**Background**

A rental firm supplies cooking equipment to canteens, caterers and festival kitchens. Its customers lack cooks who can stand at a wok all day. The firm wants a countertop automatic stir-fry machine with induction heating that an untrained helper can load, serve from and wash. Units travel in vans, get knocked about and change hands weekly.

The maker builds stainless kitchen equipment. It has no stamping press, and its few TIG welders are its bottleneck.

**Goals**

- Cook batches of 1 kg, at times 1.5 kg, with 5 kW of heating.
- Stir without attention at up to 50 rpm, and survive a jam.
- Open with one hand, at no more than 40 N, and stay where it is left. Stirring must stop when it opens.
- Let everything that touches food, and anything that collects grease, come off without tools for washing in hot alkaline detergent.
- Cost no more than 450 US dollars to make, at 2,000 machines a year.

**Constraints**

- Supply: 220 V single phase, from a 32 A circuit.
- Closed width: at most 450 mm.
- Bench: 700 mm deep. Nothing may hang over its front edge, and the supply cord needs room behind.
- Height: it must open under a shelf 750 mm above the bench.
- Open, no part may reach more than 120 mm beyond the sides or back of the base.
- Mass: at most 25 kg, so that one porter can move it.
- Rough handling: 100 N of hand force on whatever the user opens it by.
- Surroundings: air up to 40 °C, with steam, grease and wet cloths.
- Safety: IEC 60335-1 and the part for commercial hobs, 60335-2-36.

The designer's answer:

**What the brief loads**

Pushing 1.5 kg of food round at a mean radius of 85 mm, with friction of 1, takes 1.5 × 9.81 × 0.085 = 1.3 N m. Sticky sauce can double that, so I allow 3 N m running and 5 N m in a jam. The other hard case is 100 N of hand force on the opening lever. The mains current is 5000 / 220 = 23 A.

**Decisions**

1. **A loose pan, stirred from above.** A tilting drum mixes well, but it needs a curved coil, a drive coupling and height to tip over a dish. A shaft from below would pierce the glass and the coil. A pan on flat glass lifts off for serving and washing. It is spun from 2.5 mm 430 steel, which is magnetic, and is 306 mm over the rim.

2. **The post stands in the rear right corner.** The hinge lies 228 mm from the pan's centre, which leaves 33 mm between lid and post. Straight behind the pan, the post's back would lie at 258 mm, beyond the 250 mm deck. With the arm at 50 degrees from the front edge it ends at about 218 mm, and the base stays 400 mm wide.

3. **The head is lifted by hand.** A motor on the hinge would add cost and a pinch hazard. A spring that carried the whole weight would leave the lid loose on the pan. The head weighs 6.6 N m about the hinge, and a 3 mm torsion spring carries 1.9 N m of it. The other 4.7 N m keeps the lid shut without a latch.

4. **A friction brake holds the head.** Disc springs press two phenolic washers with 740 N at a mean radius of 13.1 mm. With friction of 0.3 that gives 2 × 0.3 × 740 × 0.0131 = 5.8 N m, more than the 4.7 N m of unbalance. Lifting takes (4.7 + 5.8) / 0.31 = 34 N at the ball.

5. **One pin stops the head.** An 8 mm pin on the post runs in an arc slot of the tongue and stops the head at 75 degrees. A 100 N pull gives 31 N m, or 1.5 kN on the pin at 21 mm radius. With a 4 mm lever the pin sees about 118 MPa. It also works the microswitch that cuts the stirrer, and it anchors the spring.

6. **The gearmotor stands upright over the pan.** A belt from the post would need tensioning and guarding inside the arm. A brushed 24 V planetary gearmotor, rated 5 N m and 60 rpm, covers the 3 N m, and its driver limits the current to the rated 5 N m; 6 N m would overload the gearbox by a fifth. It costs less than a servo, and nothing here needs position. Its keyed shaft slides into a separate spindle on two bearings 20 mm apart, so side loads stay out of the gearbox.

7. **The stirrer hangs on a bayonet.** It comes off with a push up and a quarter turn, rides up 15 mm over food and presses PTFE scrapers on the pan. The weakest section is the spindle's cross-pin hole. A jam 120 mm out gives 42 N of side force and about 2.75 N m there, or 96 MPa in bending, with torsion on top.

8. **Two stops and a fork hold the pan.** The stops stand a right angle apart. A fork on the pan straddles the rear one and takes the torque: 5 / 0.149 = 34 N. The pan still lifts straight off.

9. **A clear lid finds the pan.** It is PPSU, which stands steam and alkaline washing. It softens near 210 °C, though, and rests on a pan whose floor may reach 260 °C when dry, so the rim's temperature has to be measured. Its flared skirt draws in a pan that stands 8 mm off. A hand nut holds it.

10. **Series-resonant induction.** The coil has 16 turns in two rings, and √(5000 / 1.7 Ω) gives 54 A. Two temperature sensors and a cut-out stand between the rings, under the hottest part of the pan. The heat sink sheds 115 W at about 0.3 K/W, so it runs 35 K above its air. Two 120 mm fans draw that air through a grease filter in the floor and out at the rear.

11. **Only 24 V goes into the head.** The leads run from the deck through the post, a slot beside the axle and the arm, with none outside. Mains stays in the base: M25 gland, terminal block, 30 A filter and power board. The red key switches the 24 V of stirrer, mains relay and gate driver, so it works without the controller.

**How it is made at 2,000 a year**

- Case, post and arm: 304 sheet, laser cut and folded or rolled. Stamping tools would not pay, and the maker has no press. Deck and sides fold from one blank, which spares the welders long seams. The post's threads and the bores that locate the lid are finished after welding, so weld shrinkage does not move the lid.
- Axle, boss, spindle and sleeve: turned 304. The bearing hub is turned 6061 aluminium.
- Lid, lid nut, tower, skirt, coil carrier, knobs and sensor holders: moulded, because they need thin walls, clear material or insulation. They need draft and even walls.
- Pan: spun, which needs no press tool. Handle: drop forged.
- Bought: gearmotor, fans, 24 V supply, bearings, glass, switches and filters.

**Assembly and service**

1. Weld the shell, front panel, rear wall and glass ledge. Bed the glass in silicone.
2. Fit the panel controls and the rear fan.
3. Weld post and arm. Fit gearmotor, hub and tower to the arm.
4. Join arm and post at the axle with washers, ring seal and spring, then fit lid and stirrer.
5. Bolt the post to the deck from below. Two dowels place it true to the pan stops.
6. Build the coil and power stage on the bottom plate, wire it and screw it in from below.
7. Slide in the filter until its pull snaps into the floor.

For service, ten screws free the bottom plate with the power stage. The leads have 150 mm to spare, so it can be set aside while connected. The brake nut lies under the round cover on the post.

**Check against the brief**

The tests of lever, hinge and dry-pan guard named below hold up the machine's release.

- Batch of 1 to 1.5 kg: torque is sufficient by calculation; cooking to be tested.
- 5 kW, 220 V, 32 A circuit: met by design at 23 A; output to be tested.
- 50 rpm: met, the motor is rated at 60 rpm. Jams: the current limit holds them to the motor's rating of 5 N m, which still covers the 3 N m; to be tested.
- Opening force: (4.7 + 5.8) / 0.31 = 34 N. The 40 N leave 40 × 0.31 − 10.5 = 1.9 N m for the drag of the hinge's ring seal, so not yet shown to be met. It depends on friction, so to be tested with the seal in place.
- Stays where left: met at friction of 0.3. Greasy washers below about 0.24 would let the head sink from near closed. A ring seal of silicone sponge in the hinge gap keeps grease off them; its drag adds to the opening force and has to be measured.
- Stirring stops on opening: met in normal running, by the lid switch, which lets go at about 1.5 degrees. A shorted motor MOSFET would defeat it, so a second cut-off must be added.
- Washing without tools: met for pan, lid, lid nut, stirrer and filter. Missed for the spindle's end and the hub's nose, which stay on the head under the lid and must be wiped. The nose is bare aluminium, which alkaline detergent attacks, so the hub must become stainless. Arm, tower and deck catch grease too and stay on. The float spring's blind hole in the spindle, 6.8 mm wide and 24 mm deep, needs a brush. Question to the rental firm: is cleaning all these in place enough?
- Closed width: 400 mm, met.
- Bench depth: 597 mm from handle end to cord gland, met, with 103 mm left for the cord.
- Open height: about 647 mm at the lid's edge, met.
- Open overhang: about 94 mm at the right, where the ball swings out, and about 42 mm at the back. Met, but the right side must be kept free.
- Mass: the parts, with the solid steel pan, add up to about 19.6 kg. Met.
- 100 N on the lever: about 162 MPa in the 12 mm bar when the ball is lifted. Pushed sideways, the ball bends the root, 294 mm away, with 29.4 N m, or 29,400 / 170 mm³ = 173 MPa. The weld can soften cold-drawn bar there to a yield of about 210 MPa; a 10 mm bar, at about 300 MPa, would bend. So the bar holds by calculation. The hinge's bushes and axle are not shown to hold, and are to be tested together with the lever. Open, the machine can also tip: the pull's 77 N rearward, 586 mm up, gives 45 N m, against less than 19.6 × 9.81 × 0.19 = 37 N m at the rear feet, as the open head shifts the weight rearward. The case has no room to move the feet back far enough, so the base must be fixed to the bench.
- 40 °C air, steam, grease, wet cloths, IEC 60335-1 and 60335-2-36: to be tested, also with a cloth over the air intake.
- Van travel: not shown. Pan and lid have no latch, so a strap must be added and tried on the road.
- 450 dollars: not costed; the parts have to be quoted and the TIG hours counted. Folded sheet, the hand-lifted head and the brushed gearmotor serve it.

**Weak spots**

- Solid 430 spreads heat less well than clad sheet.
- The thermal cut-out is only a back-up. If the controller fails, a dry pan at full power could reach an estimated 490 °C with the cut-out alone. So a second pan sensor feeds an analogue circuit on the control board, which allows for the glass's lag without the controller and cuts the mains relay; its setting has to be tested on a dry pan.
- The hinge is short. Against the open stop, a 100 N pull at the ball, 203 mm to the side, and the pin's 1.5 kN, 10.5 mm to the other side, tilt the axle with 36 N m. That puts up to 5.8 kN on the nearer bush, or 81 MPa. This is too much for plain polymer, so both bushes are steel-backed and PTFE-lined; they carry about 250 MPa at rest. Unless the washers take a share, the 36 N m also bend the 12 mm axle to as much as 36,000 / 170 mm³ = 212 MPa, about the yield of soft 304. So the axle has to grow to 14 mm, at 36,000 / 269 mm³ = 134 MPa, with larger bushes, and be tested with the washers.
- There is no mushroom emergency stop, only the red key; the rental firm has yet to say whether that will do.

design.py (build123d, millimetres) builds the pieces and their assembly, and ends with product, the parts list, where each made piece names the folder of its shop programs. Its other words: bodies: what moves as one, the first standing still; joins: how the copies of a body hold; joints: a tree, each at 0 in the pose drawn; holds_by: the pair that keeps a setting, or hand, or load; stops: copies that meet at the end of a range; followers: pushed along until they touch; springs: their two ends; cables: drawn only; order: each copy with the way it comes from, and how far; show: about six seconds of the product at work; carries: the load of its use; yearly: how many are made in a year; spec: the ratings, loads, sizes and flows of such a product; drives: what moves each axis; tools: tool points with their payload. Part 1 of 3:

FILE: design.py
"""Countertop induction stir-fry machine, 5 kW, with a top stirrer on a hinged arm."""

import math

from build123d import *


# Case
CASE_W = 400
DECK_Z = 175
DECK_FRONT, DECK_REAR = -200, 250
NOSE_Y, WALL_Y = -250, 225
CREASE_Z, LIP_Z = 132, 62
FOOT_H, FOOT_D = 15, 30
FEET = [(x, y) for x in (-163, 163) for y in (-215, 190)]
SHEET, SHEET_R = 1.2, 1.5
FLOOR_Z = FOOT_H + SHEET
UNDER_DECK = DECK_Z - SHEET
FLANGE = 20  # return flanges that carry the bottom plate
FLANGE_HOLE = 12  # from the outer face
SIDE_SCREWS = [(s * (CASE_W / 2 - FLANGE_HOLE), y) for s in (-1, 1) for y in (-170, -10, 150)]
FRONT_SCREWS, REAR_SCREWS = [[(x, y) for x in (-110, 110)] for y in (NOSE_Y + FLANGE_HOLE, WALL_Y - FLANGE_HOLE)]
FLOOR_SCREWS = [*SIDE_SCREWS, *FRONT_SCREWS, *REAR_SCREWS]
CLINCH_HOLE, STANDOFF_M3, STANDOFF_M4 = 5.4, 4.2, 7.1  # holes for self-clinching M4 nuts and standoffs
GROMMET_HOLE, GROMMET_WALL = 20, 1.5

# Hob
GLASS, GLASS_T, GLASS_JOINT, GLASS_BED = 310, 4, 2, 2
GLASS_CLIP = 194  # the corner under the post, from the centre
LEDGE_LAP, LEDGE_WALL, LEDGE_ENDS = 10, GLASS / 2 + 7, (148, 110)  # one frame under the whole joint; its flanges end short of the corners and of the post
RAIL_L, RAIL_LEG, RAIL_DROP = 190, 15, 4.8
STOP_AT, STOP_Y, STOP_STUD, STOP_PITCH = 176, 55, 10, 18  # pan stop on the deck's rim
STOP_T, STOP_W, STOP_ROD, STOP_TOP, STOP_GAP = 5, 32, 8, 240, 0.3

# Control panel, in its own plane: y runs up the slope
SLOPE = math.hypot(DECK_FRONT - NOSE_Y, CREASE_Z - LIP_Z)
PANEL = Plane((0, (DECK_FRONT + NOSE_Y) / 2, (CREASE_Z + LIP_Z) / 2), (1, 0, 0), (0, LIP_Z - CREASE_Z, DECK_FRONT - NOSE_Y))
OVERLAY_T, OVERLAY_MARK = 0.2, 0.05  # keypad film, and the depth of its ticks and rims
KNOB_X, KNOB_STEP = 134, 30
HEAT_STEPS, SPEED_STEPS, HEAT_SET = 11, 5, 2
DIAL_ZERO = 75  # where both scales begin
KNOB_D, KNOB_SKIRT, KNOB_LOW, KNOB_TOP, KNOB_WALL = 40, 50, 2.5, 26, 2.2
DIAL_D, DIAL_T, TICKS = 62, 1.5, (26.5, 29.5)
SELECTOR_BUSH, SELECTOR_PEG, SELECTOR_SHAFT, SELECTOR_FLAT, SELECTOR_END = 10, 10.5, 6, 4.5, 20
DISPLAY_AT, WINDOW, WINDOW_T, WINDOW_LAP = (0, 9), (56, 22), 1, 2.5
KEYS = [(x, -14) for x in (-28, 0, 28)]
POWER_KEY = (57, 0)
KEY_D, KEY_HOLE, KEY_TRAVEL = 16, 18, 0.25  # the unbroken film spans a hole over each tactile switch, and lies on its stem
POWER_BARREL, POWER_HEAD, POWER_BUTTON, POWER_TRAVEL = 19, (22, 2), 16, 2.5  # sealed 19 mm push button
POWER_DEPTH, POWER_TABS, POWER_PORT = 30, (4.75, 7), 22  # its block passes through the control board
LAMPS = [(-35, y) for y in (16, 9, 2)]
LAMP_D, LENS_L = 3.2, 2.3
BOARD_T = 1.6
CONTROL_SIZE, CONTROL_AT, CONTROL_GAP = (214, 62), (5, 0), 12
CONTROL_SCREWS = [(x, y) for x in (-52, 76) for y in (-22, 22)]
TACT_H, PLUG_H = 12, 9
SOCKETS = {"speed": (-78, -16), "fan 1": (-40, -25), "ribbon": (-14, -25), "fan 2": (10, -25), "sensor": (25, -25), "supply": (42, -24), "stop": (58, -24), "head": (80, 10), "heat": (82, -21)}  # on the control board's back

# Chassis
FAN, FAN_T, FAN_PITCH = 120, 25, 105
FAN_HOLES = [(x * FAN_PITCH / 2, y * FAN_PITCH / 2) for x in (-1, 1) for y in (-1, 1)]
INTAKE_Y, EXHAUST_Z = -105, 86
FILTER, FILTER_T = 140, 4
PULL_T, PULL_W, PULL_Y, PULL_GRIP, PULL_LAP = 1, 20, NOSE_Y + 15, (70, 7, 6), 9  # the filter's pull ends under the nose in a lip: width, depth, height
CATCH_Y, CATCH_RAMP, CATCH_APEX, CATCH_SLOT = -212, 10, 1.2, (24, 4.4)  # its hump springs 0.8 into a slot of the floor, and lets go at about 7 N
DRAIN_AT, DRAIN_SLOT, DRAIN_PITCH, DRAIN_SLOTS = (-44, -203), (44, 3.5), 7, 7  # under the control board: drain and way out for the buzzer
TUNNEL_W, TUNNEL_FRONT, TUNNEL_REAR, TUNNEL_Z, TUNNEL_T, TUNNEL_FOOT = 200, -170, 188, 136, 1.5, 20
TUNNEL_STUDS = [(s * (TUNNEL_W / 2 + 12), y) for s in (-1, 1) for y in (-145, 175)]
MAINS_PORT, FRONT_PORT, RIBBON_PORT = (135, 80), (-60, 80), (-34, 83)  # grommets: y and z, then x and z
AIR_SLOT = (44, 10)
BULKHEAD_Y, BULKHEAD_FLANGE = -39, 18
BULKHEAD_RIVETS = [(s * 70, BULKHEAD_Y - 11) for s in (-1, 1)]
LEAD_CLIPS, LEAD_CLIP_Z, LEAD_CLIP_OFF = (-110, -10, 90), 120, 6.5  # on the right side, for the head's leads
SPARE_CLIPS = [(y, 108) for y in (100, 165)]  # on the tunnel's left wall, for the spare length of live and neutral: y and z
DRIVER_HOLE = 14  # in the tunnel's roof, over the board's mains terminals
SUPPLY_SIZE, SUPPLY_AT = (129, 97, 30), (-20, 76)
SUPPLY_HOLES = [(x, y) for x in (-52.5, 52.5) for y in (-38.5, 38.5)]
GLAND_AT, GLAND_D, CORD_D = (-145, 60), 25, 11.5
TERMINAL_AT, TERMINAL_PITCH = (-150, 105), 14
TERMINAL_STUDS = [(TERMINAL_AT[0], TERMINAL_AT[1] + s * 29) for s in (-1, 1)]
MAINS_FILTER, MAINS_FILTER_AT, MAINS_FILTER_EARS = (44, 80, 40), (-155, -20), 47
MAINS_FILTER_STUDS = [(MAINS_FILTER_AT[0], MAINS_FILTER_AT[1] + s * MAINS_FILTER_EARS) for s in (-1, 1)]
EARTH_AT, BOND_AT = (-128, 198), (-100, 70)
POWER_SIZE, POWER_AT, POWER_Z = (128, 220), (-28, 75), FOOT_H + 12
POWER_SCREWS = [(x, y) for x in (-58, 58) for y in (-104, 104)] + [(-58, 0), (50, 8)]
POWER_TERMINALS = {"live": (14, 92), "neutral": (-40, 41), "bridge": (38, -36), "tank": (-38, -58), "ribbon": (-6, -103.5), "sink": (46, -101)}
TERMINAL_H = 8
SINK_X, SINK_Y, SINK_L, SINK_H, SINK_BASE, SINK_FIN, SINK_FINS = 38, -38, 188, 80, 8, 50, 10  # 115 W at about 0.3 K/W
FIN_ROOT, FIN_TIP = 2.2, 1.2
SINK_SCREWS = (7, 168)  # the front one's head is the filter's back stop
PAD_T, PAD_L, CHIP_Z, LEAD_X = 0.3, 146, 31.5, 8  # chips on the sink: height of their screws, reach of their legs
SINK_SENSOR, IGBTS, BRIDGE = 30, (63, 98), 163
IGBT_LEGS, BRIDGE_LEGS, LEG_HOLE = (-5.45, 0, 5.45), (-12.5, -2.5, 5, 12.5), 1.6
CHIP_PADS = [[(SINK_X - PAD_T - LEAD_X - POWER_AT[0], SINK_Y + y - leg - POWER_AT[1]) for leg in legs] for y, legs in zip((*IGBTS, BRIDGE), (IGBT_LEGS, IGBT_LEGS, BRIDGE_LEGS))]
COIL_D, COIL_BORE, COIL_T, COIL_TURNS, COIL_Z = 220, 52, 6.5, 16, 158  # with the pan 35 uH and 1.7 ohm: 55 A and 5 kW at 25 kHz
COIL_GAP, SENSOR_R = 20, (COIL_D + COIL_BORE) / 4  # two rings of turns; the sensors stand between them, under the hottest part of the pan
CARRIER_T, LUG_R, POST_H = 3, 124, 20
LUGS = [(LUG_R * math.cos(math.radians(a)), LUG_R * math.sin(math.radians(a))) for a in (45, 135, 225, 315)]
FERRITE, FERRITES, FERRITE_AT = (70, 20, 6), 8, 70  # 0.25 T at the crest of the current
HOLDER_STEM, HOLDER_D, HOLDER_FLOOR, HOLDER_TRAVEL, SENSOR_D, SENSOR_H = 7, 14, 1.5, 3.5, 10, 4  # each holder floats on its spring by so much each way
SENSOR_COIL, SENSOR_WIRE, SENSOR_SEAT = 11, 0.6, DECK_Z - GLASS_T - SENSOR_H - HOLDER_FLOOR

# Hinge, in its own plane: x runs rearward along the arm, y up, z along the axle toward the cover
ARM_ANGLE, REACH, PIVOT_Z, OPEN = 50, 228, 277, 75
HEAD = Rot(0, 0, ARM_ANGLE)
HINGE = HEAD * Plane((REACH, 0, PIVOT_Z), (1, 0, 0), (0, -1, 0)).location
CHEEK_R, POST_W, POST_T, SIDE_T, PLATE_T, HINGE_GAP = 30, 62, 2, 3, 4, 2
GASKET_T, GASKET_GAP, GASKET_WASHER = 2, 1.6, 12  # four M6 washers in the gasket carry the bolts' force and hold its squeeze to 20%
POST_FOOT_T, BACKING_T = 6, 4
POST_BOTTOM = DECK_Z + GASKET_GAP - PIVOT_Z
STEP_TOP = -37
POST_BOLTS = [(x, y) for x in (-18, 18) for y in (-19, 19)]
POST_PORT = 28
POST_DOWEL, POST_DOWELS = 5, [(0, y) for y in (-21.5, 21.5)]  # they set the post, and so the lid, over the pan's stops
BACKING_FROM = (99, 105)
COVER_T, COVER_PITCH_R, COVER_PORT = 1.5, 25, 38
COVER_SCREWS = [(COVER_PITCH_R * math.cos(math.radians(a)), COVER_PITCH_R * math.sin(math.radians(a))) for a in (90, 210, 330)]
JOURNAL_D, JOURNAL_END, AXLE_PLAY, AXLE_SPIGOT, WELD_CHAMFER, ARBOR_D = 12, 15, 0.04, 16, 1.2, 23  # the spigot's weld is dressed flush
AXLE_D, AXLE_FLATS, AXLE_END, AXLE_THREAD = 10, 7, 30.6, 19.5  # its M10 end; the thread stops short of the keyed washer
AXLE_TIP, AXLE_POINT = AXLE_FLATS - 1, 1.5  # face and length of its point, which leads the keyed washer onto the flats
KEYED_PLAY = 0.03  # on the flats: 0.5 degrees of backlash, a third of what the lid switch allows
BUSH_D, BUSH_L, BUSH_FLANGE = 14, 7, 20
BOSS_D, BOSS_SPIGOT, BOSS_END = 32, 22, 14
WASHER_T, DISC_H = 2, 0.95  # disc springs squeezed from 1.35 to about 740 N: 5.8 N m of friction, against 4.7 of unbalance at most
HINGE_SEAL = (59, 53)  # sponge ring that fills the hinge gap, outside the stop pin and the leads
PIN_R, PIN_ANGLE, PIN_D, PIN_END, PIN_HEAD = 21, 95, 8, -28.7, (10, 3)
SLOT_PLAY, OVERRUN = 0.3, 1.2  # the slot runs on past the closed pose, so that the lid always reaches the pan
LEAD_R, LEAD_ANGLE, LEAD_HOLE, LEAD_BUSH_END = 21.5, 325, 8, 6
WIRE, COIL_R, COIL_PITCH, HOOK_R, HOOK_L, LEG_ANGLE, SPRING_Z, PRELOAD = 3, 14, 3.1, 7, 4, -25, -6.9, 85  # torsion spring: 1.9 of the head's 6.6 N m at 800 MPa; the rest keeps the lid shut
SWITCH_Y, SWITCH_PITCH, LEVER_HINGE, LEVER_SLOPE = 27.5, 9.5, (-8.6, 7.6), 3  # the lever stands 0.5 past its switching point
CARRIER_SCREWS, SWITCH_SET = [(x, 32) for x in (-17, -4)], 1.5  # slots set the switch by so much each way
RIB_L = 100  # the tongue runs on as a rib under the arm's web

# Arm and head: x runs from the stirrer to the hinge
ARM_T, ARM_FRONT, ARM_LOW, ARM_STEP, ARM_HEEL, ARM_TOP, ARM_RISE, TAIL_R = 1.5, 38, 323, 196, 315, 338, 5, 27
ARM_IN = POST_W / 2 - ARM_T
ARM_REAR = REACH + CHEEK_R + ARM_T
UNDER_T, UNDER_SCREWS = 1, (66, 186)
LEVER_D, LEVER_X, LEVER_Z, LEVER_R = 12, 150, 333.5, 25  # the lifting lever, of cold-drawn bar, is welded into both sides of the arm and to the rib
LEVER_LEGS = [(14, -90, 0), (140, -118, 0), (175, -166, -7)]  # from the arm's side: length, heading, rise
BALL_D, BALL_H, BALL_BORE, BALL_THREAD = 32, 29, 10, 15  # DIN 319
HEAD_Z = ARM_LOW + UNDER_T
MOTOR_Z = HEAD_Z + PLATE_T
HEAD_PLATE_D, HEAD_PLATE_TAIL = 96, 76
MOTOR_D, MOTOR_BOSS, MOTOR_PCD, MOTOR_SHAFT, MOTOR_SHAFT_L, GEAR_L, CAN_L = 42, 25, 32, 8, 22, 50, 67
MOTOR_KEY, KEY_REACH, KEYWAY_L = (3, 12), 5.2, 15  # the shaft slides into the spindle, and drives it by its key
TOWER_D, TOWER_TOP, NECK_Z, SKIRT_D, CONE_Z, SKIRT_Z, HOUSING_WALL = 56, 473, 375, 104, 340, 311, 2.5
HOUSING_PITCH_R, HOUSING_ANGLES = 42.5, (70, 180, 290)
HUB_D, HUB_PCD, HUB_SEAT, HUB_THREAD, HUB_NOSE, HUB_END, HUB_BORE, HUB_RECESS = 72, 58, 50, 36, 33, 281, 22, (42, 4.5)
HUB_THREAD_Z = (294, 308)
HUB_DOWEL, HUB_DOWELS = 4, [(0, s * HUB_PCD / 2) for s in (-1, 1)]  # they centre the hub under the gearmotor
RING_BORE, RING_CORD, RING_SEAT = 32, 2.5, 32.4  # O-ring in the thread's relief, squeezed 22% by the lid's bore
BEARING_D, BEARING_W, BEARING_Z, SEAL_W = 26, 8, 299.5, 7  # 6000-2RS and a 10 x 26 x 7 lip seal
TOP_BEARING_D, TOP_BEARING_W, TOP_BEARING_Z = 24, 5, 318  # 6802-2RS round the socket, 20 above the other
CLIP_Z = BEARING_Z - BEARING_W
SOCKET_MOUTH, SLEEVE_MOUTH = 9, 11.4  # lead-in chamfers
SPINDLE_D, SOCKET_D, SPINDLE_TOP, SPINDLE_END, CROSS_PIN, CROSS_PIN_Z = 10, 15, 323, 205, 5, 251
SOCKET_L, SPINDLE_SHOULDER, SPRING_POCKET = 18, 13, (6.8, 24)
TOP_SEAT, TOP_JOURNAL = TOP_BEARING_D - 0.01, SOCKET_D + 0.01  # K6 and k5
LID_T, LID_D, LID_CROWN, LID_WELL, LID_SHOULDER, LID_FOOT, LID_SKIRT_Z = 3.5, 329, 319, 77, 131, 146, 241
LID_PLAY, LID_FLARE = 2, 35  # the skirt lies so near the pan's rim, and flares below it to find a pan that stands 8 off
LID_Z, LID_BORE, LID_LEAD_IN = SKIRT_Z, HUB_THREAD + 0.3, 0.6
VENT_R, VENT_W, VENT_ARC, VENT_ANGLE, TAB_R, TAB_ANGLE = 98, 20, 20, 12, 154, 180
NUT_D, NUT_T, NUT_H = 92, 3, 12

# Stirrer
STIR_ANGLE = 79
SLEEVE_D, SLEEVE_TOP, SLEEVE_END, SLEEVE_FLOOR, SLOT_W, DROP, FLOAT = 20, 265, 184, 188, 5.3, 4, 15  # bayonet; the sleeve slides on 60 of spindle, and rides up on food
BAYONET = (CROSS_PIN_Z - CROSS_PIN / 2 - FLOAT, CROSS_PIN_Z + CROSS_PIN / 2 + 0.3, CROSS_PIN_Z + CROSS_PIN / 2 + DROP)  # floor, roof and lock of its slots
FLOAT_COIL, FLOAT_WIRE, FLOAT_SEAT, SLEEVE_DRAIN = 6.4, 0.6, (6.1, 1.2), 4  # the seat grips the spring's end coil
FLOAT_TOP = SPINDLE_END + SPRING_POCKET[1]
YOKE_W, YOKE_T, YOKE_NEAR, YOKE_FAR, YOKE_LOW = 28, 4, -55, 85, 186
BLADE_T, BLADE_TOP, BLADE_TOE, SCRAPER_T = 3, 204, -10, 3  # two blades stand opposite each other, so that their side forces cancel
SCRAPER_RIVETS, SCRAPER_RIVET_Z = (5, 35, 70, 103), 192

# Pan
PAN_T = 2.5
PAN_FLOOR_R, PAN_TOP_R, PAN_RIM_R, PAN_H, PAN_CORNER, PAN_LIP = 126, 148, 153, 76, 25, 3
PAN_TOP = DECK_Z + PAN_H
PAN_LEAN = math.atan2(PAN_TOP_R - PAN_FLOOR_R, PAN_H)
RIVET_Z, RIVET_ANGLE, RIVET_D = 229, 12.5, 5
LUG_T, LUG_Z, LUG_W, LUG_PLAY = 3, 228, 54, 0.4  # a fork astride the rear stop takes the stirrer's torque
LUG_SLOT, LUG_MOUTH, LUG_HOOK = 8, (24, 42), 10  # its slot flares to a mouth, and leans so that the torque draws the pan against both stops
FORK_T, FORK_W, FORK_PAD, FORK_NOSE, FORK_OUT = 4, 18, 12, 9, 20
GRIP = [(-152, 221, 14, 13), (-163, 225, 15, 14), (-178, 234, 16, 14), (-198, 243, 19, 13), (-225, 248, 25, 13), (-260, 250, 28, 13), (-295, 251, 28, 12), (-320, 251, 25, 11), (-333, 251, 19, 9), (-339, 251, 11, 6), (-341, 251, 5, 3)]  # y, z, width, height
EYE = ((-309, 6.5), (-326, 3.5))  # the hanging eye's two arcs: y, radius

LOW = (Align.CENTER, Align.CENTER, Align.MIN)
HIGH = (Align.CENTER, Align.CENTER, Align.MAX)


def polar(r, angle):
    return r * math.cos(math.radians(angle)), r * math.sin(math.radians(angle))


def pan_radius(z):
    return PAN_FLOOR_R + (z - DECK_Z) * math.tan(PAN_LEAN)


def arm_top(x):
    return ARM_TOP + (x - ARM_FRONT) * math.tan(math.radians(ARM_RISE))


COIL_ENDS = [polar(COIL_BORE / 2 + 3.5, 67.5), polar(COIL_D / 2 - 3.5, 112.5)]
SENSORS = [polar(SENSOR_R, a) for a in (202.5, 337.5, 292.5)]  # thermistor, cut-out and guard sensor
MOTOR_SCREWS = [polar(MOTOR_PCD / 2, a) for a in (45, 135, 225, 315)]
HUB_SCREWS = [polar(HUB_PCD / 2, a) for a in (45, 135, 225, 315)]
HOUSING_SCREWS = [polar(HOUSING_PITCH_R, a) for a in HOUSING_ANGLES]
PIN_AT, LEAD_AT = polar(PIN_R, PIN_ANGLE), polar(LEAD_R, LEAD_ANGLE)
POST_BASE = HEAD * Pos(REACH, 0, 0)
STOPS = [Pos(-STOP_AT, STOP_Y, DECK_Z), Pos(STOP_Y, STOP_AT, DECK_Z) * Rot(0, 0, -90)]  # a right angle apart
STOP_R = pan_radius(STOP_TOP) + STOP_ROD / 2 + STOP_GAP
STOP_REACH = STOP_AT - math.sqrt(STOP_R**2 - STOP_Y**2)
LUG_ANGLE = math.degrees(math.atan2(STOP_AT - STOP_REACH, STOP_Y))
STOP_HOLES = [(-STOP_STUD, s * STOP_PITCH / 2) for s in (-1, 1)]
LEVER_TOUCH = SWITCH_Y - PIN_AT[1] - LEVER_HINGE[0]
SWITCH_X = PIN_AT[0] + LEVER_HINGE[1] + LEVER_TOUCH * math.tan(math.radians(LEVER_SLOPE)) + (PIN_D / 2 + 0.15) / math.cos(math.radians(LEVER_SLOPE))
SWITCH_SCREWS = [(SWITCH_X, SWITCH_Y + s * SWITCH_PITCH / 2) for s in (-1, 1)]
HOOK_ANGLE = PIN_ANGLE + math.degrees(math.atan2(HOOK_R - (WIRE + PIN_D) / 2, PIN_R))
SPRING_TURN = 6 * 360 + (LEG_ANGLE - HOOK_ANGLE) % 360
LEG_L = (CHEEK_R - POST_T - (COIL_R + WIRE / 2) * math.cos(math.radians(LEG_ANGLE))) / math.sin(math.radians(-LEG_ANGLE))
RIVETS = [Plane((*polar(pan_radius(RIVET_Z), a), RIVET_Z), z_dir=(*polar(math.cos(PAN_LEAN), a), -math.sin(PAN_LEAN))) for a in (270 - RIVET_ANGLE, 270 + RIVET_ANGLE)]
FORK = Plane((RIVETS[0].origin + RIVETS[1].origin) / 2, (1, 0, 0), RIVETS[0].z_dir.cross(RIVETS[1].z_dir))
REAR = Plane((0, WALL_Y, 0), (1, 0, 0), (0, -1, 0))  # z points into the case
SUPPLY = Plane((-TUNNEL_W / 2, *SUPPLY_AT), (0, 1, 0), (-1, 0, 0))


# Sketches that several pieces share


def outline(*corners):
    """A polygon; a corner (x, y, r) is rounded."""
    with BuildSketch(mode=Mode.PRIVATE) as shape:
        with BuildLine():
            Polyline(*[c[:2] for c in corners], close=True)
        make_face()
        for c in corners:
            if len(c) > 2 and c[2]:
                fillet(shape.vertices().sort_by_distance(c[:2])[0], c[2])
    return shape.sketch


def strip(path, t, r):
    """The section of a sheet that lies t to the left of path; its bends have the inside radius r, or a corner's own."""
    points = [Vector(p[:2]) for p in path]
    ways = [(b - a).normalized() for a, b in zip(points, points[1:])]
    near, far = [], []
    for p, given, before, after in zip(points, path, [ways[0], *ways], [*ways, ways[-1]]):
        turn, inside = before.cross(after).Z, given[2] if len(given) > 2 else r
        q = p + (before + after).rotate(Axis.Z, 90) * (t / (1 + before.dot(after)))
        radii = (0, 0) if abs(turn) < 1e-6 else (inside + t, inside) if turn > 0 else (inside, inside + t)
        near.append((p.X, p.Y, radii[0]))
        far.append((q.X, q.Y, radii[1]))
    return outline(*near, *reversed(far))


def arch(r, end):
    """Half a circle about the origin, with straight sides that run on to y = end."""
    with BuildSketch(mode=Mode.PRIVATE) as shape:
        Circle(r)
        with Locations((0, end / 2)):
            Rectangle(2 * r, abs(end))
    return shape.sketch


def arc_slot(r, start, size, width):
    with BuildSketch(mode=Mode.PRIVATE) as shape:
        SlotArc(Edge.make_three_point_arc(*(polar(r, start + size * k / 2) for k in range(3))), width)
    return shape.sketch


def grille():
    """Fan guard: rings of 4.5 mm slots between four spokes."""
    with BuildSketch(mode=Mode.PRIVATE) as shape:
        for r in (26, 33, 40, 47, 54):
            spoke = math.degrees(5 / r)
            for start in range(0, 360, 90):
                add(arc_slot(r, start + spoke, 90 - 2 * spoke, 4.5))
    return shape.sketch


def glass_outline(grow):
    with BuildSketch(mode=Mode.PRIVATE) as shape:
        Rectangle(GLASS + 2 * grow, GLASS + 2 * grow)
        with Locations(HEAD * Pos(GLASS_CLIP + grow, 0)):
            Rectangle(GLASS, GLASS, align=(Align.MIN, Align.CENTER), mode=Mode.SUBTRACT)
        fillet(shape.vertices(), 2 + max(grow, 0))
    return shape.sketch


def holes(plane, spots, d, depth):
    """Through holes in the piece being built, to depth on each side of plane."""
    with Locations(*[plane.location * Pos(*spot) for spot in spots]):
        Cylinder(d / 2, 2 * depth, mode=Mode.SUBTRACT)


def revolved(section):
    """Turns a half section (radius, z) about z in the piece being built."""
    revolve(Plane.XZ * section, Axis.Z)


# Case


def make_shell():
    """Deck, sides and skirts in one blank; the corners are TIG welded and ground."""
    half, outer = CASE_W / 2, SHEET + SHEET_R
    with BuildPart() as shell:
        with BuildSketch(Plane.XZ):
            add(strip([(half - FLANGE, FLOOR_Z), (half, FLOOR_Z), (half, DECK_Z), (-half, DECK_Z), (-half, FLOOR_Z), (FLANGE - half, FLOOR_Z)], SHEET, SHEET_R))
        extrude(amount=DECK_REAR + 1, both=True)
        with BuildSketch(Plane.YZ):
            add(outline((DECK_FRONT + outer, DECK_Z + 1), (DECK_FRONT + outer, DECK_Z - outer - 1), (DECK_FRONT, DECK_Z - outer - 1), (DECK_FRONT, CREASE_Z), (NOSE_Y, LIP_Z),
                        (NOSE_Y, FLOOR_Z + outer + 1), (NOSE_Y + FLANGE + 0.5, FLOOR_Z + outer + 1), (NOSE_Y + FLANGE + 0.5, 0), (WALL_Y - FLANGE - 0.5, 0), (WALL_Y - FLANGE - 0.5, FLOOR_Z + outer + 1),
                        (WALL_Y, FLOOR_Z + outer + 1), (WALL_Y, CREASE_Z), (DECK_REAR, CREASE_Z), (DECK_REAR, DECK_Z - outer - 1), (DECK_REAR - outer, DECK_Z - outer - 1), (DECK_REAR - outer, DECK_Z + 1)))
        extrude(amount=CASE_W, both=True, mode=Mode.INTERSECT)
        with BuildSketch(Plane.YZ):
            add(strip([(DECK_REAR, CREASE_Z), (DECK_REAR, DECK_Z), (DECK_FRONT, DECK_Z), (DECK_FRONT, CREASE_Z + 2.5)], SHEET, SHEET_R))
        extrude(amount=half - outer, both=True)
        for y, low in ((DECK_FRONT + SHEET / 2, CREASE_Z + 2.5), (DECK_REAR - SHEET / 2, CREASE_Z)):
            with Locations((0, y, low)):
                Box(CASE_W - 2 * SHEET - 0.4, SHEET, DECK_Z - outer - 1 - low, align=LOW)  # the skirts reach into the corners
        extrude(Pos(0, 0, DECK_Z) * glass_outline(GLASS_JOINT), 2 * SHEET, both=True, mode=Mode.SUBTRACT)
        post = Plane(POST_BASE * Pos(0, 0, DECK_Z))
        holes(post, POST_BOLTS, 6.6, 2)
        holes(post, POST_DOWELS, POST_DOWEL + 0.6, 2)
        holes(post, [(0, 0)], GROMMET_HOLE, 2)
        for stop in STOPS:
            holes(Plane(stop), STOP_HOLES, 4.5, 2)
        holes(Plane.XY.offset(FLOOR_Z), SIDE_SCREWS, CLINCH_HOLE, 2)
    return shell.part


def panel_openings(lap):
    """Openings for display, lamps and power key; the window is bonded on the steel, which reaches under its edge by lap."""
    with BuildSketch(mode=Mode.PRIVATE) as shape:
        with Locations(DISPLAY_AT):
            RectangleRounded(WINDOW[0] - 2 * lap, WINDOW[1] - 2 * lap, 1.5)
        with Locations(POWER_KEY):
            Circle(POWER_BARREL / 2 + 0.1)
        with Locations(*LAMPS):
            Circle(LAMP_D / 2)
    return shape.sketch


def make_front_panel():
    lap_z = CREASE_Z + SHEET * (CREASE_Z - LIP_Z) / (DECK_FRONT - NOSE_Y)
    with BuildPart() as panel:
        with BuildSketch(Plane.YZ):
            add(strip([(DECK_FRONT + SHEET, CREASE_Z + 16), (DECK_FRONT + SHEET, lap_z), (NOSE_Y, LIP_Z), (NOSE_Y, FLOOR_Z), (NOSE_Y + FLANGE, FLOOR_Z)], SHEET, SHEET_R))
        extrude(amount=CASE_W / 2 - SHEET, both=True)
        extrude(PANEL * panel_openings(WINDOW_LAP), 2, both=True, mode=Mode.SUBTRACT)
        holes(PANEL, KEYS, KEY_HOLE, 2)
        holes(PANEL, [(-KNOB_X, 0), (KNOB_X, 0)], SELECTOR_BUSH + 0.2, 2)
        holes(PANEL, [(SELECTOR_PEG - KNOB_X, 0), (SELECTOR_PEG + KNOB_X, 0)], 3.1, 2)
        holes(PANEL, CONTROL_SCREWS, STANDOFF_M3, 2)
        holes(Plane.XY.offset(FLOOR_Z), FRONT_SCREWS, CLINCH_HOLE, 2)
    return panel.part


def make_rear_wall():
    with BuildPart() as wall:
        with BuildSketch(Plane.YZ):
            add(strip([(WALL_Y - FLANGE, FLOOR_Z), (WALL_Y, FLOOR_Z), (WALL_Y, UNDER_DECK)], SHEET, SHEET_R))
        extrude(amount=CASE_W / 2 - SHEET, both=True)
        chamfer(wall.edges().filter_by(Axis.Y).group_by(Axis.Z)[-1], SHEET_R + 0.5)
        extrude(REAR * Pos(0, EXHAUST_Z) * grille(), 2, both=True, mode=Mode.SUBTRACT)
        holes(REAR, [(x, y + EXHAUST_Z) for x, y in FAN_HOLES], 4, 2)
        holes(REAR, [GLAND_AT], GLAND_D + 0.4, 2)
        holes(REAR, [BOND_AT], 5, 2)
        holes(Plane.XY.offset(FLOOR_Z), REAR_SCREWS, CLINCH_HOLE, 2)
    return wall.part


def make_glass_ledge():  # a floor for the silicone all round; its four flanges are welded under the deck
    low, flat = DECK_Z - GLASS_T - GLASS_BED - SHEET, LEDGE_WALL - SHEET - SHEET_R
    far, near = LEDGE_ENDS
    with BuildPart() as ledge:
        with BuildSketch(Plane.XY.offset(low)):
            add(glass_outline(flat - GLASS / 2))
            add(glass_outline(-LEDGE_LAP), mode=Mode.SUBTRACT)
        extrude(amount=SHEET)
        for angle, start, end in ((0, -far, near), (90, -near, far), (180, -far, far), (270, -far, far)):
            with BuildSketch(Plane(Rot(0, 0, angle) * Plane.XZ.offset(-end).location)):
                add(strip([(flat - 1, low), (LEDGE_WALL, low), (LEDGE_WALL, UNDER_DECK)], SHEET, SHEET_R))
            extrude(amount=end - start, dir=(*polar(1, angle - 90), 0))
    return ledge.part


def make_filter_pull():  # spot welded under the filter's frame; a finger hooks behind either wing of its lip
    top, root = FOOT_H - RAIL_DROP, INTAKE_Y - FILTER / 2 + PULL_LAP
    width, depth, height = PULL_GRIP
    with BuildPart() as pull:
        with BuildSketch(Plane.YZ):
            add(strip([(root, top), (CATCH_Y + CATCH_RAMP, top), (CATCH_Y, FOOT_H + CATCH_APEX), (CATCH_Y - CATCH_RAMP, top), (PULL_Y, top), (PULL_Y, top - height)], PULL_T, SHEET_R))
        extrude(amount=width / 2, both=True)
        with BuildSketch():
            with Locations(*[(s * (PULL_W + width) / 2, PULL_Y + depth) for s in (-1, 1)]):
                RectangleRounded(width, FILTER, 3, align=(Align.CENTER, Align.MIN))
        extrude(amount=2 * FOOT_H, mode=Mode.SUBTRACT)
    return pull.part


def make_rail():  # slide for the filter
    with BuildPart() as rail:
        with BuildSketch(Plane.XZ):
            add(strip([(RAIL_DROP + RAIL_LEG, 0), (RAIL_DROP, 0), (0, -RAIL_DROP), (-RAIL_LEG, -RAIL_DROP)], SHEET, SHEET_R))
        extrude(amount=RAIL_L / 2, both=True)
    return rail.part


def make_backing_plate():  # stiffens the deck's corner under the post
    with BuildPart() as plate:
        with BuildSketch():
            add(outline(BACKING_FROM, (CASE_W / 2 - 4, BACKING_FROM[1], 3), (CASE_W / 2 - 4, WALL_Y - 4, 3), (BACKING_FROM[0], WALL_Y - 4, 3)))
            with Locations(POST_BASE * Pos(-CHEEK_R, 0)):
                Rectangle(GLASS, GLASS, align=(Align.MAX, Align.CENTER), mode=Mode.SUBTRACT)
        extrude(amount=-BACKING_T)
        holes(Plane(POST_BASE), POST_BOLTS, 6.6, BACKING_T)
        holes(Plane(POST_BASE), POST_DOWELS, POST_DOWEL + 0.03, BACKING_T)
        holes(Plane(POST_BASE), [(0, 0)], POST_PORT, BACKING_T)
    return plate.part


def make_bottom_plate():
    with BuildPart() as plate:
        with BuildSketch():
            with Locations((0, (NOSE_Y + WALL_Y) / 2)):
                RectangleRounded(CASE_W - 6, WALL_Y - NOSE_Y - 6, 3)
            with Locations((0, INTAKE_Y)):
                add(grille(), mode=Mode.SUBTRACT)
            with Locations(DRAIN_AT), GridLocations(DRAIN_PITCH, 0, DRAIN_SLOTS, 1):
                SlotOverall(*DRAIN_SLOT, rotation=90, mode=Mode.SUBTRACT)
            with Locations((0, CATCH_Y)):
                RectangleRounded(*CATCH_SLOT, 1, mode=Mode.SUBTRACT)
        extrude(amount=SHEET)
        holes(Plane.XY, [*FLOOR_SCREWS, *[(SINK_X + SINK_BASE / 2, SINK_Y + y) for y in SINK_SCREWS]], 4.5, 2)
        holes(Plane.XY, FEET, 8.5, 2)
        holes(Plane.XY, [*[(x, y + INTAKE_Y) for x, y in FAN_HOLES], *TUNNEL_STUDS, *TERMINAL_STUDS, *MAINS_FILTER_STUDS], 4, 2)
        holes(Plane.XY, [EARTH_AT], 5, 2)
        holes(Plane(Pos(*POWER_AT)), POWER_SCREWS, STANDOFF_M3, 2)
    return plate.part


def make_glass():
    with BuildPart() as glass:
        extrude(glass_outline(0), GLASS_T)
    return glass.part


def make_glass_seal():
    with BuildPart() as seal:
        extrude(Pos(0, 0, -GLASS_BED) * glass_outline(GLASS_JOINT), GLASS_BED + GLASS_T)
        extrude(glass_outline(0), GLASS_T, mode=Mode.SUBTRACT)
        extrude(glass_outline(-LEDGE_LAP), -GLASS_BED, mode=Mode.SUBTRACT)
    return seal.part


def make_stop_plate():
    with BuildPart() as plate:
        with BuildSketch():
            add(outline(*[(x, y * STOP_W / 2, 3) for x, y in ((-STOP_STUD - 8, -1), (STOP_REACH + 9, -1), (STOP_REACH + 9, 1), (-STOP_STUD - 8, 1))]))
        extrude(amount=STOP_T, dir=(0, 0, 1))
        holes(Plane.XY, STOP_HOLES, 4, STOP_T)  # for flush studs
        holes(Plane.XY, [(STOP_REACH, 0)], STOP_ROD + 0.1, STOP_T)
    return plate.part


def make_stop_rod():
    with BuildPart() as rod:
        Cylinder(STOP_ROD / 2, STOP_TOP - DECK_Z - 1, align=HIGH)
    return rod.part


def make_stop_backing():  # spreads a knock over the deck
    with BuildPart() as backing:
        with BuildSketch():
            with Locations((-STOP_STUD, 0)):
                RectangleRounded(15, 80, 3)
        extrude(amount=BACKING_T)
        holes(Plane.XY, STOP_HOLES, 4.5, BACKING_T)
    return backing.part


# Controls


def ticks(steps):
    """The strokes of a dial, from off to the top step."""
    return [[polar(r, DIAL_ZERO - k * KNOB_STEP) for r in TICKS] for k in range(steps + 1)]


def make_overlay():
    with BuildPart() as overlay:
        with BuildSketch():
            RectangleRounded(CASE_W - 5, round(SLOPE) - 4, 1.5)
            add(panel_openings(-0.2), mode=Mode.SUBTRACT)
            with Locations((-KNOB_X, 0), (KNOB_X, 0)):
                Circle(14, mode=Mode.SUBTRACT)
        extrude(amount=OVERLAY_T)
        with BuildSketch(Plane(Pos(-KNOB_X, 0, OVERLAY_T))):
            with PolarLocations(sum(TICKS) / 2, SPEED_STEPS + 1, DIAL_ZERO, -KNOB_STEP * (SPEED_STEPS + 1)):
                Rectangle(TICKS[1] - TICKS[0], 0.3)
        extrude(amount=-OVERLAY_MARK, mode=Mode.SUBTRACT)
        with BuildSketch(Plane.XY.offset(OVERLAY_T)):
            with Locations(*KEYS):
                Circle(KEY_D / 2 + 0.15)
                Circle(KEY_D / 2 - 0.15, mode=Mode.SUBTRACT)
        extrude(amount=-OVERLAY_MARK, mode=Mode.SUBTRACT)
    return overlay.part


def make_heat_dial():
    with BuildPart() as dial:
        Cylinder(DIAL_D / 2, DIAL_T, align=LOW)
        Hole(14)
        with BuildSketch(Plane.XY.offset(DIAL_T)):
            with PolarLocations(sum(TICKS) / 2, HEAT_STEPS + 1, DIAL_ZERO):
                Rectangle(TICKS[1] - TICKS[0], 0.3)
        extrude(amount=-0.3, mode=Mode.SUBTRACT)
    return dial.part


def make_window():
    with BuildPart() as window:
        with BuildSketch():
            RectangleRounded(*WINDOW, 1.5)
        extrude(amount=WINDOW_T)
    return window.part


def make_knob():
    """A spring ring shuts its slit hub on a 6 mm shaft with a flat; the dimple is its pointer."""
    r, skirt, w, end = KNOB_D / 2, KNOB_SKIRT / 2, KNOB_WALL, SELECTOR_END - SHEET
    with BuildPart() as knob:
        revolved(outline((0, KNOB_TOP), (r, KNOB_TOP, 2), (r + 0.5, 10, 1.5), (skirt - 0.2, 6, 1.5), (skirt, KNOB_LOW), (skirt - w, KNOB_LOW), (skirt - w - 0.1, 5), (r + 0.5 - w, 9),
                         (r - w, KNOB_TOP - w, 0.8), (4.6, KNOB_TOP - w, 0.5), (4.4, 9), (0, 9)))
        with BuildSketch(Plane.XY.offset(9)):
            Circle(SELECTOR_SHAFT / 2 - 0.02)
            with Locations((SELECTOR_FLAT - SELECTOR_SHAFT / 2, 0)):
                Rectangle(SELECTOR_SHAFT, SELECTOR_SHAFT, align=(Align.MIN, Align.CENTER), mode=Mode.SUBTRACT)
        extrude(amount=end - 9, mode=Mode.SUBTRACT)
        with Locations((0, 0, 9)):
            Cone(SELECTOR_SHAFT / 2 + 0.4, SELECTOR_SHAFT / 2 + 0.1, 4, align=LOW, mode=Mode.SUBTRACT)  # lead-in
        with BuildSketch(Plane.XY.offset(9)):
            Rectangle(1.4, 2 * SELECTOR_SHAFT)  # slit
        extrude(amount=end - 10, taper=1, mode=Mode.SUBTRACT)
        with Locations((-0.7, 0, end)):
            Cone(2, 1.8, KNOB_TOP - w - end, align=LOW, mode=Mode.SUBTRACT)
        with Locations((r - 5, 0, KNOB_TOP)):
            Cone(1.2, 1.8, 0.6, align=HIGH, mode=Mode.SUBTRACT)
    return knob.part


def make_control_board():
    with BuildPart() as board:
        with BuildSketch():
            RectangleRounded(*CONTROL_SIZE, 2)
        extrude(amount=BOARD_T)
        holes(Plane(Pos(-CONTROL_AT[0], -CONTROL_AT[1])), CONTROL_SCREWS, 3.2, BOARD_T)
        holes(Plane(Pos(-CONTROL_AT[0], -CONTROL_AT[1])), [POWER_KEY], POWER_PORT, BOARD_T)
    return board.part


# Induction unit


def make_tunnel():
    """Air channel and box round the power stage, and the screen under the coil."""
    half, t = TUNNEL_W / 2, TUNNEL_T
    with BuildPart() as tunnel:
        with BuildSketch(Plane.XZ.offset(-TUNNEL_REAR)):
            add(strip([(half + TUNNEL_FOOT, FLOOR_Z + t), (half, FLOOR_Z + t), (half, TUNNEL_Z), (-half, TUNNEL_Z), (-half, FLOOR_Z + t), (-half - TUNNEL_FOOT, FLOOR_Z + t)], t, t))
        extrude(amount=TUNNEL_REAR - TUNNEL_FRONT - 3 * t, dir=(0, -1, 0))
        with BuildSketch(Plane.YZ):
            add(strip([(TUNNEL_FRONT + 4 * t, TUNNEL_Z), (TUNNEL_FRONT, TUNNEL_Z), (TUNNEL_FRONT, FLOOR_Z + 1)], t, t))
        extrude(amount=half - 2 * t, both=True)
        with BuildSketch(Plane.XY.offset(TUNNEL_Z)):
            with PolarLocations(68, FERRITES, 180 / FERRITES):
                SlotOverall(*AIR_SLOT)  # air for the coil
            with PolarLocations(88, 2, 225, 180):
                SlotOverall(*AIR_SLOT)
        extrude(amount=-t, mode=Mode.SUBTRACT)
        top, left = Plane.XY.offset(TUNNEL_Z), Plane.YZ.offset(-half)
        holes(top, LUGS, STANDOFF_M4, 2)
        holes(top, COIL_ENDS, GROMMET_HOLE, 2)
        holes(top, BULKHEAD_RIVETS, 4.1, 2)
        holes(Plane(Pos(*POWER_AT, TUNNEL_Z)), [POWER_TERMINALS["live"], POWER_TERMINALS["neutral"]], DRIVER_HOLE, 2)
        holes(left, [MAINS_PORT], GROMMET_HOLE, 2)
        holes(Plane.XZ.offset(-TUNNEL_FRONT), [FRONT_PORT], GROMMET_HOLE, 2)
        holes(SUPPLY, SUPPLY_HOLES, 3.4, 2)
        holes(Plane.XY.offset(FLOOR_Z), TUNNEL_STUDS, 4.8, 2)
    return tunnel.part


def make_bulkhead():
    """Shuts the tunnel behind the intake fan but for the sink's fins; one slot lets air to the board."""
    half, t, top = TUNNEL_W / 2 - 2 * TUNNEL_T, TUNNEL_T, TUNNEL_Z - TUNNEL_T
    with BuildPart() as bulkhead:
        with BuildSketch(Plane.YZ):
            add(strip([(BULKHEAD_Y, FLOOR_Z + 1), (BULKHEAD_Y, top), (BULKHEAD_Y - BULKHEAD_FLANGE, top)], t, t))
        extrude(amount=half, both=True)
        with BuildSketch(Plane.XZ.offset(-BULKHEAD_Y)):
            with Locations((SINK_X + SINK_BASE, FLOOR_Z)):
                Rectangle(TUNNEL_W, SINK_H, align=Align.MIN)
            with Locations((POWER_AT[0], POWER_Z + 25)):
                SlotOverall(*AIR_SLOT)
        extrude(amount=2 * t, both=True, mode=Mode.SUBTRACT)
        holes(Plane.XZ.offset(-BULKHEAD_Y), [RIBBON_PORT], GROMMET_HOLE, 2)
        holes(Plane.XY.offset(top), BULKHEAD_RIVETS, 4.1, 2)
    return bulkhead.part


def make_heat_sink():
    """Extruded along y; the chips lie on its back."""
    pitch = (SINK_H - FIN_ROOT) / (SINK_FINS - 1)
    with BuildPart() as sink:
        with BuildSketch(Plane.XZ):
            Rectangle(SINK_BASE, SINK_H, align=Align.MIN)
            with Locations(*[(SINK_BASE, k * pitch) for k in range(SINK_FINS)]):
                Polygon((0, 0), (SINK_FIN, (FIN_ROOT - FIN_TIP) / 2), (SINK_FIN, (FIN_ROOT + FIN_TIP) / 2), (0, FIN_ROOT), align=None)
        extrude(amount=-SINK_L)
        holes(Plane.XY, [(SINK_BASE / 2, y) for y in SINK_SCREWS], 4, 10)
        holes(Plane.YZ, [(y, CHIP_Z) for y in (SINK_SENSOR, *IGBTS, BRIDGE)], 3, SINK_BASE)
    return sink.part


def make_power_board():
    with BuildPart() as board:
        with BuildSketch():
            RectangleRounded(*POWER_SIZE, 2)
        extrude(amount=BOARD_T)
        holes(Plane.XY, POWER_SCREWS, 3.2, BOARD_T)
        holes(Plane.XY, [pad for pads in CHIP_PADS for pad in pads], LEG_HOLE, BOARD_T)
    return board.part


def make_coil_carrier():
    """The winding lies between its two rims at z = 0; the ferrites lie between its ribs below."""
    outer, inner, t = COIL_D / 2 + 0.5, COIL_BORE / 2 - 0.5, CARRIER_T
    seat = COIL_Z - (TUNNEL_Z - TUNNEL_T + POST_H)
    with BuildPart() as carrier:
        with BuildSketch():
            Circle(outer + t)
            with PolarLocations(LUG_R - 8, len(LUGS), 45):
                SlotCenterToCenter(16, 18)
            with PolarLocations(COIL_D / 2 - 15, FERRITES, 180 / FERRITES):
                RectangleRounded(30, 34, 4, mode=Mode.SUBTRACT)  # cooling air for the outer ring
            with PolarLocations(SENSOR_R - COIL_GAP / 2 - 7, FERRITES, 180 / FERRITES):
                SlotOverall(16, 10, mode=Mode.SUBTRACT)  # and for the inner
            Circle(inner - 2 * t, mode=Mode.SUBTRACT)
        extrude(amount=-t)
        for r in (outer, inner - t):
            revolved(outline((r, 0), (r + t, 0), (r + t - 0.2, COIL_T), (r + 0.2, COIL_T)))
        with Locations(*[(x, y, -t) for x, y in LUGS]):
            Cone(4.8, 5, seat - t, align=HIGH)
        with BuildSketch(Plane.XY.offset(-t)):
            with PolarLocations(FERRITE_AT, FERRITES):
                with GridLocations(0, FERRITE[1] + 2.4, 1, 2):
                    Rectangle(FERRITE[0], 2)
        extrude(amount=-4, taper=2)
        holes(Plane.XY, SENSORS, HOLDER_STEM + 0.6, t)
        holes(Plane.XY, COIL_ENDS[:1], 6, t)
        holes(Plane.XY, LUGS, 4.5, seat)
    return carrier.part


def make_winding():
    width = ((COIL_D - COIL_BORE) / 2 - COIL_GAP) / 2
    pitch = 2 * width / COIL_TURNS
    with BuildPart() as winding:
        with BuildSketch(Plane.XZ):
            with Locations(*[(SENSOR_R + s * (COIL_GAP + width) / 2, COIL_T / 2) for s in (-1, 1)]):
                Rectangle(width - pitch, 1)
                with GridLocations(pitch, 0, COIL_TURNS // 2, 1):
                    RectangleRounded(pitch - 0.2, COIL_T, 1.4)
        revolve(axis=Axis.Z)
        with Locations((0, SENSOR_R, COIL_T / 2)):
            Box(pitch, COIL_GAP + pitch, COIL_T - 3)  # from ring to ring
    return winding.part


def make_sensor_holder():
    """A cup for the sensor, whose spring grips its neck under z = 0; the barb on its stem keeps it in the carrier until the glass presses it down."""
    top, stem, barb = HOLDER_FLOOR + SENSOR_H - 1, HOLDER_STEM / 2, COIL_Z - CARRIER_T - HOLDER_TRAVEL - SENSOR_SEAT
    neck = SENSOR_COIL / 2 - SENSOR_WIRE + 0.1
    with BuildPart() as holder:
        revolved(outline((1.6, barb - 2), (stem - 0.3, barb - 2), (stem + 0.9, barb), (stem, barb), (stem, -2 * SENSOR_WIRE), (neck, -2 * SENSOR_WIRE), (neck, 0),
                         (HOLDER_D / 2, 0), (HOLDER_D / 2, top), (SENSOR_D / 2, top), (SENSOR_D / 2, HOLDER_FLOOR), (1.6, HOLDER_FLOOR)))
    return holder.part


def make_sensor_spring():
    return make_ring(SENSOR_COIL, SENSOR_COIL - 2 * SENSOR_WIRE, SENSOR_SEAT - COIL_Z)


# Post and hinge


def make_post_band():
    """Front, round top and back of the post in one rolled strip."""
    side = POST_W / 2 - POST_T
    with BuildPart() as band:
        with BuildSketch(Plane.XY.offset(-side)):
            add(arch(CHEEK_R, POST_BOTTOM))
            add(arch(CHEEK_R - POST_T, POST_BOTTOM), mode=Mode.SUBTRACT)
        extrude(amount=POST_W - POST_T - SIDE_T)
        with BuildSketch(Plane.YZ):
            add(outline((CHEEK_R + 1, HINGE_GAP / 2), (STEP_TOP - POST_T, HINGE_GAP / 2), (STEP_TOP - POST_T, 2.5 - side), (STEP_TOP - POST_T - 2.5, -side), (STEP_TOP - POST_T - 2.5, -side - 1), (CHEEK_R + 1, -side - 1)))
        extrude(amount=CHEEK_R + 1, both=True, mode=Mode.SUBTRACT)
    return band.part


def make_post_side():
    with BuildPart() as side:
        extrude(arch(CHEEK_R, POST_BOTTOM), SIDE_T)
        holes(Plane.XY, [(0, 0)], COVER_PORT, SIDE_T)
        holes(Plane.XY, COVER_SCREWS, 3, SIDE_T)
    return side.part


def make_post_step():
    with BuildPart() as step:
        with BuildSketch(Plane.YZ):
            add(strip([(POST_BOTTOM, -POST_W / 2), (STEP_TOP, -POST_W / 2), (STEP_TOP, HINGE_GAP / 2)], POST_T, POST_T))
        extrude(amount=CHEEK_R, both=True)
    return step.part

def make_post_cheek():  # carries the boss and the stop pin; the leads swing in its slot
    with BuildPart() as cheek:
        with BuildSketch():
            add(arch(CHEEK_R - POST_T, STEP_TOP - 6))
            add(arc_slot(LEAD_R, LEAD_ANGLE, -OPEN, LEAD_HOLE + 0.8), mode=Mode.SUBTRACT)
        extrude(amount=PLATE_T)
        holes(Plane.XY, [(0, 0)], BOSS_SPIGOT + 0.1, PLATE_T)
        holes(Plane.XY, [PIN_AT], PIN_D + 0.1, PLATE_T)
    return cheek.part


def make_post_foot():
    with BuildPart() as foot:
        with Locations((0, (SIDE_T - POST_T) / 2)):
            Box(2 * (CHEEK_R - POST_T), POST_W - POST_T - SIDE_T, POST_FOOT_T, align=LOW)
        Hole(POST_PORT / 2)
        holes(Plane.XY, POST_BOLTS, 6, POST_FOOT_T)
        holes(Plane.XY, POST_DOWELS, POST_DOWEL - 0.02, POST_FOOT_T)
    return foot.part


def make_post_gasket():
    with BuildPart() as gasket:
        with BuildSketch():
            RectangleRounded(2 * CHEEK_R, POST_W, 1)
        extrude(amount=GASKET_T)
        Hole(POST_PORT / 2)
        holes(Plane.XY, POST_BOLTS, GASKET_WASHER + 1, GASKET_T)
        holes(Plane.XY, POST_DOWELS, POST_DOWEL + 0.6, GASKET_T)
    return gasket.part


def make_hinge_boss():  # 14 H7 seat for two flanged bushes
    low, seat, bore = HINGE_GAP / 2, HINGE_GAP / 2 + PLATE_T, BUSH_D / 2
    with BuildPart() as boss:
        revolved(outline((bore + 0.4, low), (BOSS_SPIGOT / 2 - 0.4, low), (BOSS_SPIGOT / 2, low + 0.4), (BOSS_SPIGOT / 2, seat), (BOSS_D / 2, seat), (BOSS_D / 2, BOSS_END), (bore + 0.4, BOSS_END), (bore, BOSS_END - 0.4), (bore, low + 0.4)))
    return boss.part


def make_stop_pin():
    seat, r = HINGE_GAP / 2 + PLATE_T, PIN_D / 2
    with BuildPart() as pin:
        revolved(outline((0, PIN_END), (r - 0.5, PIN_END), (r, PIN_END + 0.5), (r, seat), (PIN_HEAD[0] / 2 - 0.5, seat), (PIN_HEAD[0] / 2 - 0.5, seat + PIN_HEAD[1]), (0, seat + PIN_HEAD[1])))
    return pin.part


def make_hinge_cover():
    with BuildPart() as cover:
        Cylinder(CHEEK_R, COVER_T, align=LOW)
        holes(Plane.XY, COVER_SCREWS, 3.4, COVER_T)
    return cover.part


def make_axle():  # journal with an M10 end and two flats; the spring lies round its arbor
    r, end, seat, face = (JOURNAL_D - AXLE_PLAY) / 2, (AXLE_D - AXLE_PLAY) / 2, -HINGE_GAP / 2 - PLATE_T, -HINGE_GAP / 2 - 0.3
    with BuildPart() as axle:
        revolved(outline((0, -ARM_IN), (ARBOR_D / 2 - 0.5, -ARM_IN), (ARBOR_D / 2, 0.5 - ARM_IN), (ARBOR_D / 2, seat), (AXLE_SPIGOT / 2, seat), (AXLE_SPIGOT / 2, face - WELD_CHAMFER),
                         (AXLE_SPIGOT / 2 - WELD_CHAMFER, face), (r, face), (r, JOURNAL_END - 0.5), (r - 0.5, JOURNAL_END), (end, JOURNAL_END), (end, AXLE_END - AXLE_POINT), (AXLE_TIP / 2, AXLE_END), (0, AXLE_END)))
        with Locations(*[(0, s * (AXLE_FLATS + AXLE_D) / 2, JOURNAL_END) for s in (-1, 1)]):
            Box(2 * AXLE_D, AXLE_D, AXLE_END, align=LOW, mode=Mode.SUBTRACT)
        holes(Plane.XY.offset(-ARM_IN), [(0, 0)], 5, 11)
    return axle.part


def make_friction_washer():
    with BuildPart() as washer:
        Cylinder(BOSS_D / 2, WASHER_T, align=LOW)
        Hole(BUSH_FLANGE / 2 + 0.2)
    return washer.part


def make_keyed_washer(stock=0):  # broached to the axle's flats
    with BuildPart() as washer:
        with BuildSketch():
            Circle(BOSS_D / 2)
            Rectangle(AXLE_D + 0.2 - 2 * stock, AXLE_FLATS + KEYED_PLAY - 2 * stock, mode=Mode.SUBTRACT)
        extrude(amount=WASHER_T)
    return washer.part


def make_tongue_plate():  # the stop pin runs in its slot
    r, web, floor = CHEEK_R - POST_T, PIVOT_Z + ARM_T / math.cos(math.radians(ARM_RISE)), MOTOR_Z - PIVOT_Z
    tip = arm_top(REACH - RIB_L) - web
    with BuildPart() as plate:
        with BuildSketch():
            Circle(r)
            add(outline((-r, 0), (r, 0), (r, floor), (4, arm_top(REACH + 4) - web), (-RIB_L, tip), (-RIB_L, tip - 6), (-RIB_L / 2, floor + 2), (-r, floor + 2, 1.5)))
            add(arc_slot(PIN_R, PIN_ANGLE - OVERRUN, OPEN + OVERRUN - math.degrees(SLOT_PLAY / PIN_R), PIN_D + 2 * SLOT_PLAY), mode=Mode.SUBTRACT)
        extrude(amount=-PLATE_T)
        holes(Plane.XY, [(0, 0)], AXLE_SPIGOT + 0.1, PLATE_T)
        holes(Plane.XY, [LEAD_AT], LEAD_HOLE, PLATE_T)
        holes(Plane.XY, [(LEVER_X - REACH, LEVER_Z - PIVOT_Z)], LEVER_D + 0.2, PLATE_T)
        holes(Plane.XY, CARRIER_SCREWS, 3, PLATE_T)
    return plate.part


def make_switch_carrier():
    (left, y), right, low = CARRIER_SCREWS[0], SWITCH_X + 4.5, SWITCH_SCREWS[0][1] - 4.25
    with BuildPart() as carrier:
        with BuildSketch():
            add(outline((right - 9, low, 1), (right, low, 1), (right, y + 5.7, 1), (left - 7.5, y + 5.7, 1), (left - 7.5, y - 5.7, 1), (right - 9, y - 5.7, 1)))
            with Locations(*CARRIER_SCREWS):
                SlotCenterToCenter(2 * SWITCH_SET, 3.3, mode=Mode.SUBTRACT)
        extrude(amount=PLATE_T, dir=(0, 0, 1))
        holes(Plane.XY, SWITCH_SCREWS, 2, PLATE_T)
    return carrier.part


def make_tongue_band():
    top = HEAD_Z - PIVOT_Z + 2
    with BuildPart() as band:
        with BuildSketch(Plane.XY.offset(-HINGE_GAP / 2)):
            add(arch(CHEEK_R, top))
            add(arch(CHEEK_R - POST_T, top), mode=Mode.SUBTRACT)
        extrude(amount=HINGE_GAP / 2 - ARM_IN)
    return band.part


def make_tongue_cover():
    with BuildPart() as cover:
        extrude(arch(CHEEK_R, ARM_HEEL - PIVOT_Z - 0.2), -ARM_T)
        holes(Plane.XY, [(0, 0)], 5.5, ARM_T)
    return cover.part


def spring_ends():
    """The straight leg's tip and root, then the hook's root, middle, end and tip."""
    root = Vector(*polar(COIL_R, LEG_ANGLE), SPRING_Z)
    out, on = Vector(polar(1, HOOK_ANGLE)), Vector(polar(1, HOOK_ANGLE - 90))
    centre = out * (COIL_R + HOOK_R) + Vector(0, 0, SPRING_Z - COIL_PITCH * SPRING_TURN / 360)
    return root + Vector(polar(LEG_L, LEG_ANGLE + 90)), root, centre - out * HOOK_R, centre + (on - out).normalized() * HOOK_R, centre + on * HOOK_R, centre + on * HOOK_R + out * HOOK_L


def make_torsion_spring():
    tip, root, *hook, end = spring_ends()
    with BuildPart() as spring:
        with BuildSketch(Plane.XZ):
            with Locations((COIL_R, (root.Z + end.Z) / 2)):
                RectangleRounded(WIRE + 0.02, root.Z - end.Z + WIRE + 0.1, WIRE / 2 - 0.2)
        revolve(axis=Axis.Z)
        with Locations(Plane(tip, z_dir=root - tip)):
            Cylinder(WIRE / 2, LEG_L, align=LOW)
        with BuildLine() as path:
            Line(end, hook[2])
            ThreePointArc(*reversed(hook))
        with BuildSketch(Plane(end, z_dir=hook[2] - end)):
            Circle(WIRE / 2)
        sweep(path=path.line)
    return spring.part


# Arm and head


def make_arm():
    """A channel whose web runs on round the tail; the tail's edges are TIG welded to the sides."""
    half, outer, rise = POST_W / 2, 2 * ARM_T, math.radians(ARM_RISE)
    corner = (ARM_REAR, arm_top(ARM_REAR))
    length = (ARM_REAR - ARM_FRONT) / math.cos(rise) - TAIL_R * math.tan(math.pi / 4 + rise / 2) - 2
    web = Plane((ARM_FRONT, 0, ARM_TOP), (0, 1, 0), (math.cos(rise), 0, math.sin(rise)))
    with BuildPart() as arm:
        with BuildSketch(Plane.XZ):
            add(outline((ARM_FRONT, ARM_TOP), (ARM_FRONT + (ARM_TOP - ARM_LOW) * math.tan(rise), ARM_LOW), (ARM_STEP, ARM_LOW), (ARM_STEP, ARM_HEEL, 2), (ARM_REAR, ARM_HEEL), (*corner, TAIL_R)))
        extrude(amount=half, both=True)
        with Locations(web):
            Box(2 * ARM_IN, 4 * POST_W, 4 * REACH, mode=Mode.SUBTRACT)
            Box(2 * POST_W, 2 * outer, 4 * REACH, mode=Mode.SUBTRACT)
        with BuildSketch(web):
            add(strip([(half, -outer - 1), (half, 0), (-half, 0), (-half, -outer - 1)], ARM_T, ARM_T))
        extrude(amount=length)
        with BuildSketch(Plane.XZ):
            add(strip([(ARM_REAR, ARM_HEEL), (*corner, TAIL_R - ARM_T), (ARM_FRONT, ARM_TOP)], ARM_T, ARM_T))
        extrude(amount=half - outer, both=True)
        holes(Plane.XZ, [(LEVER_X, LEVER_Z)], LEVER_D + 0.2, POST_W)
    return arm.part


def lever_corners():
    """The lever's centre line, from its root in the arm's far side to its tip."""
    corners = [Vector(LEVER_X, POST_W / 2, LEVER_Z)]
    for k, (length, heading, rise) in enumerate(LEVER_LEGS):
        corners.append(corners[-1] + Vector(*polar(math.cos(math.radians(rise)), heading), math.sin(math.radians(rise))) * (length + POST_W * (k == 0)))
    return corners
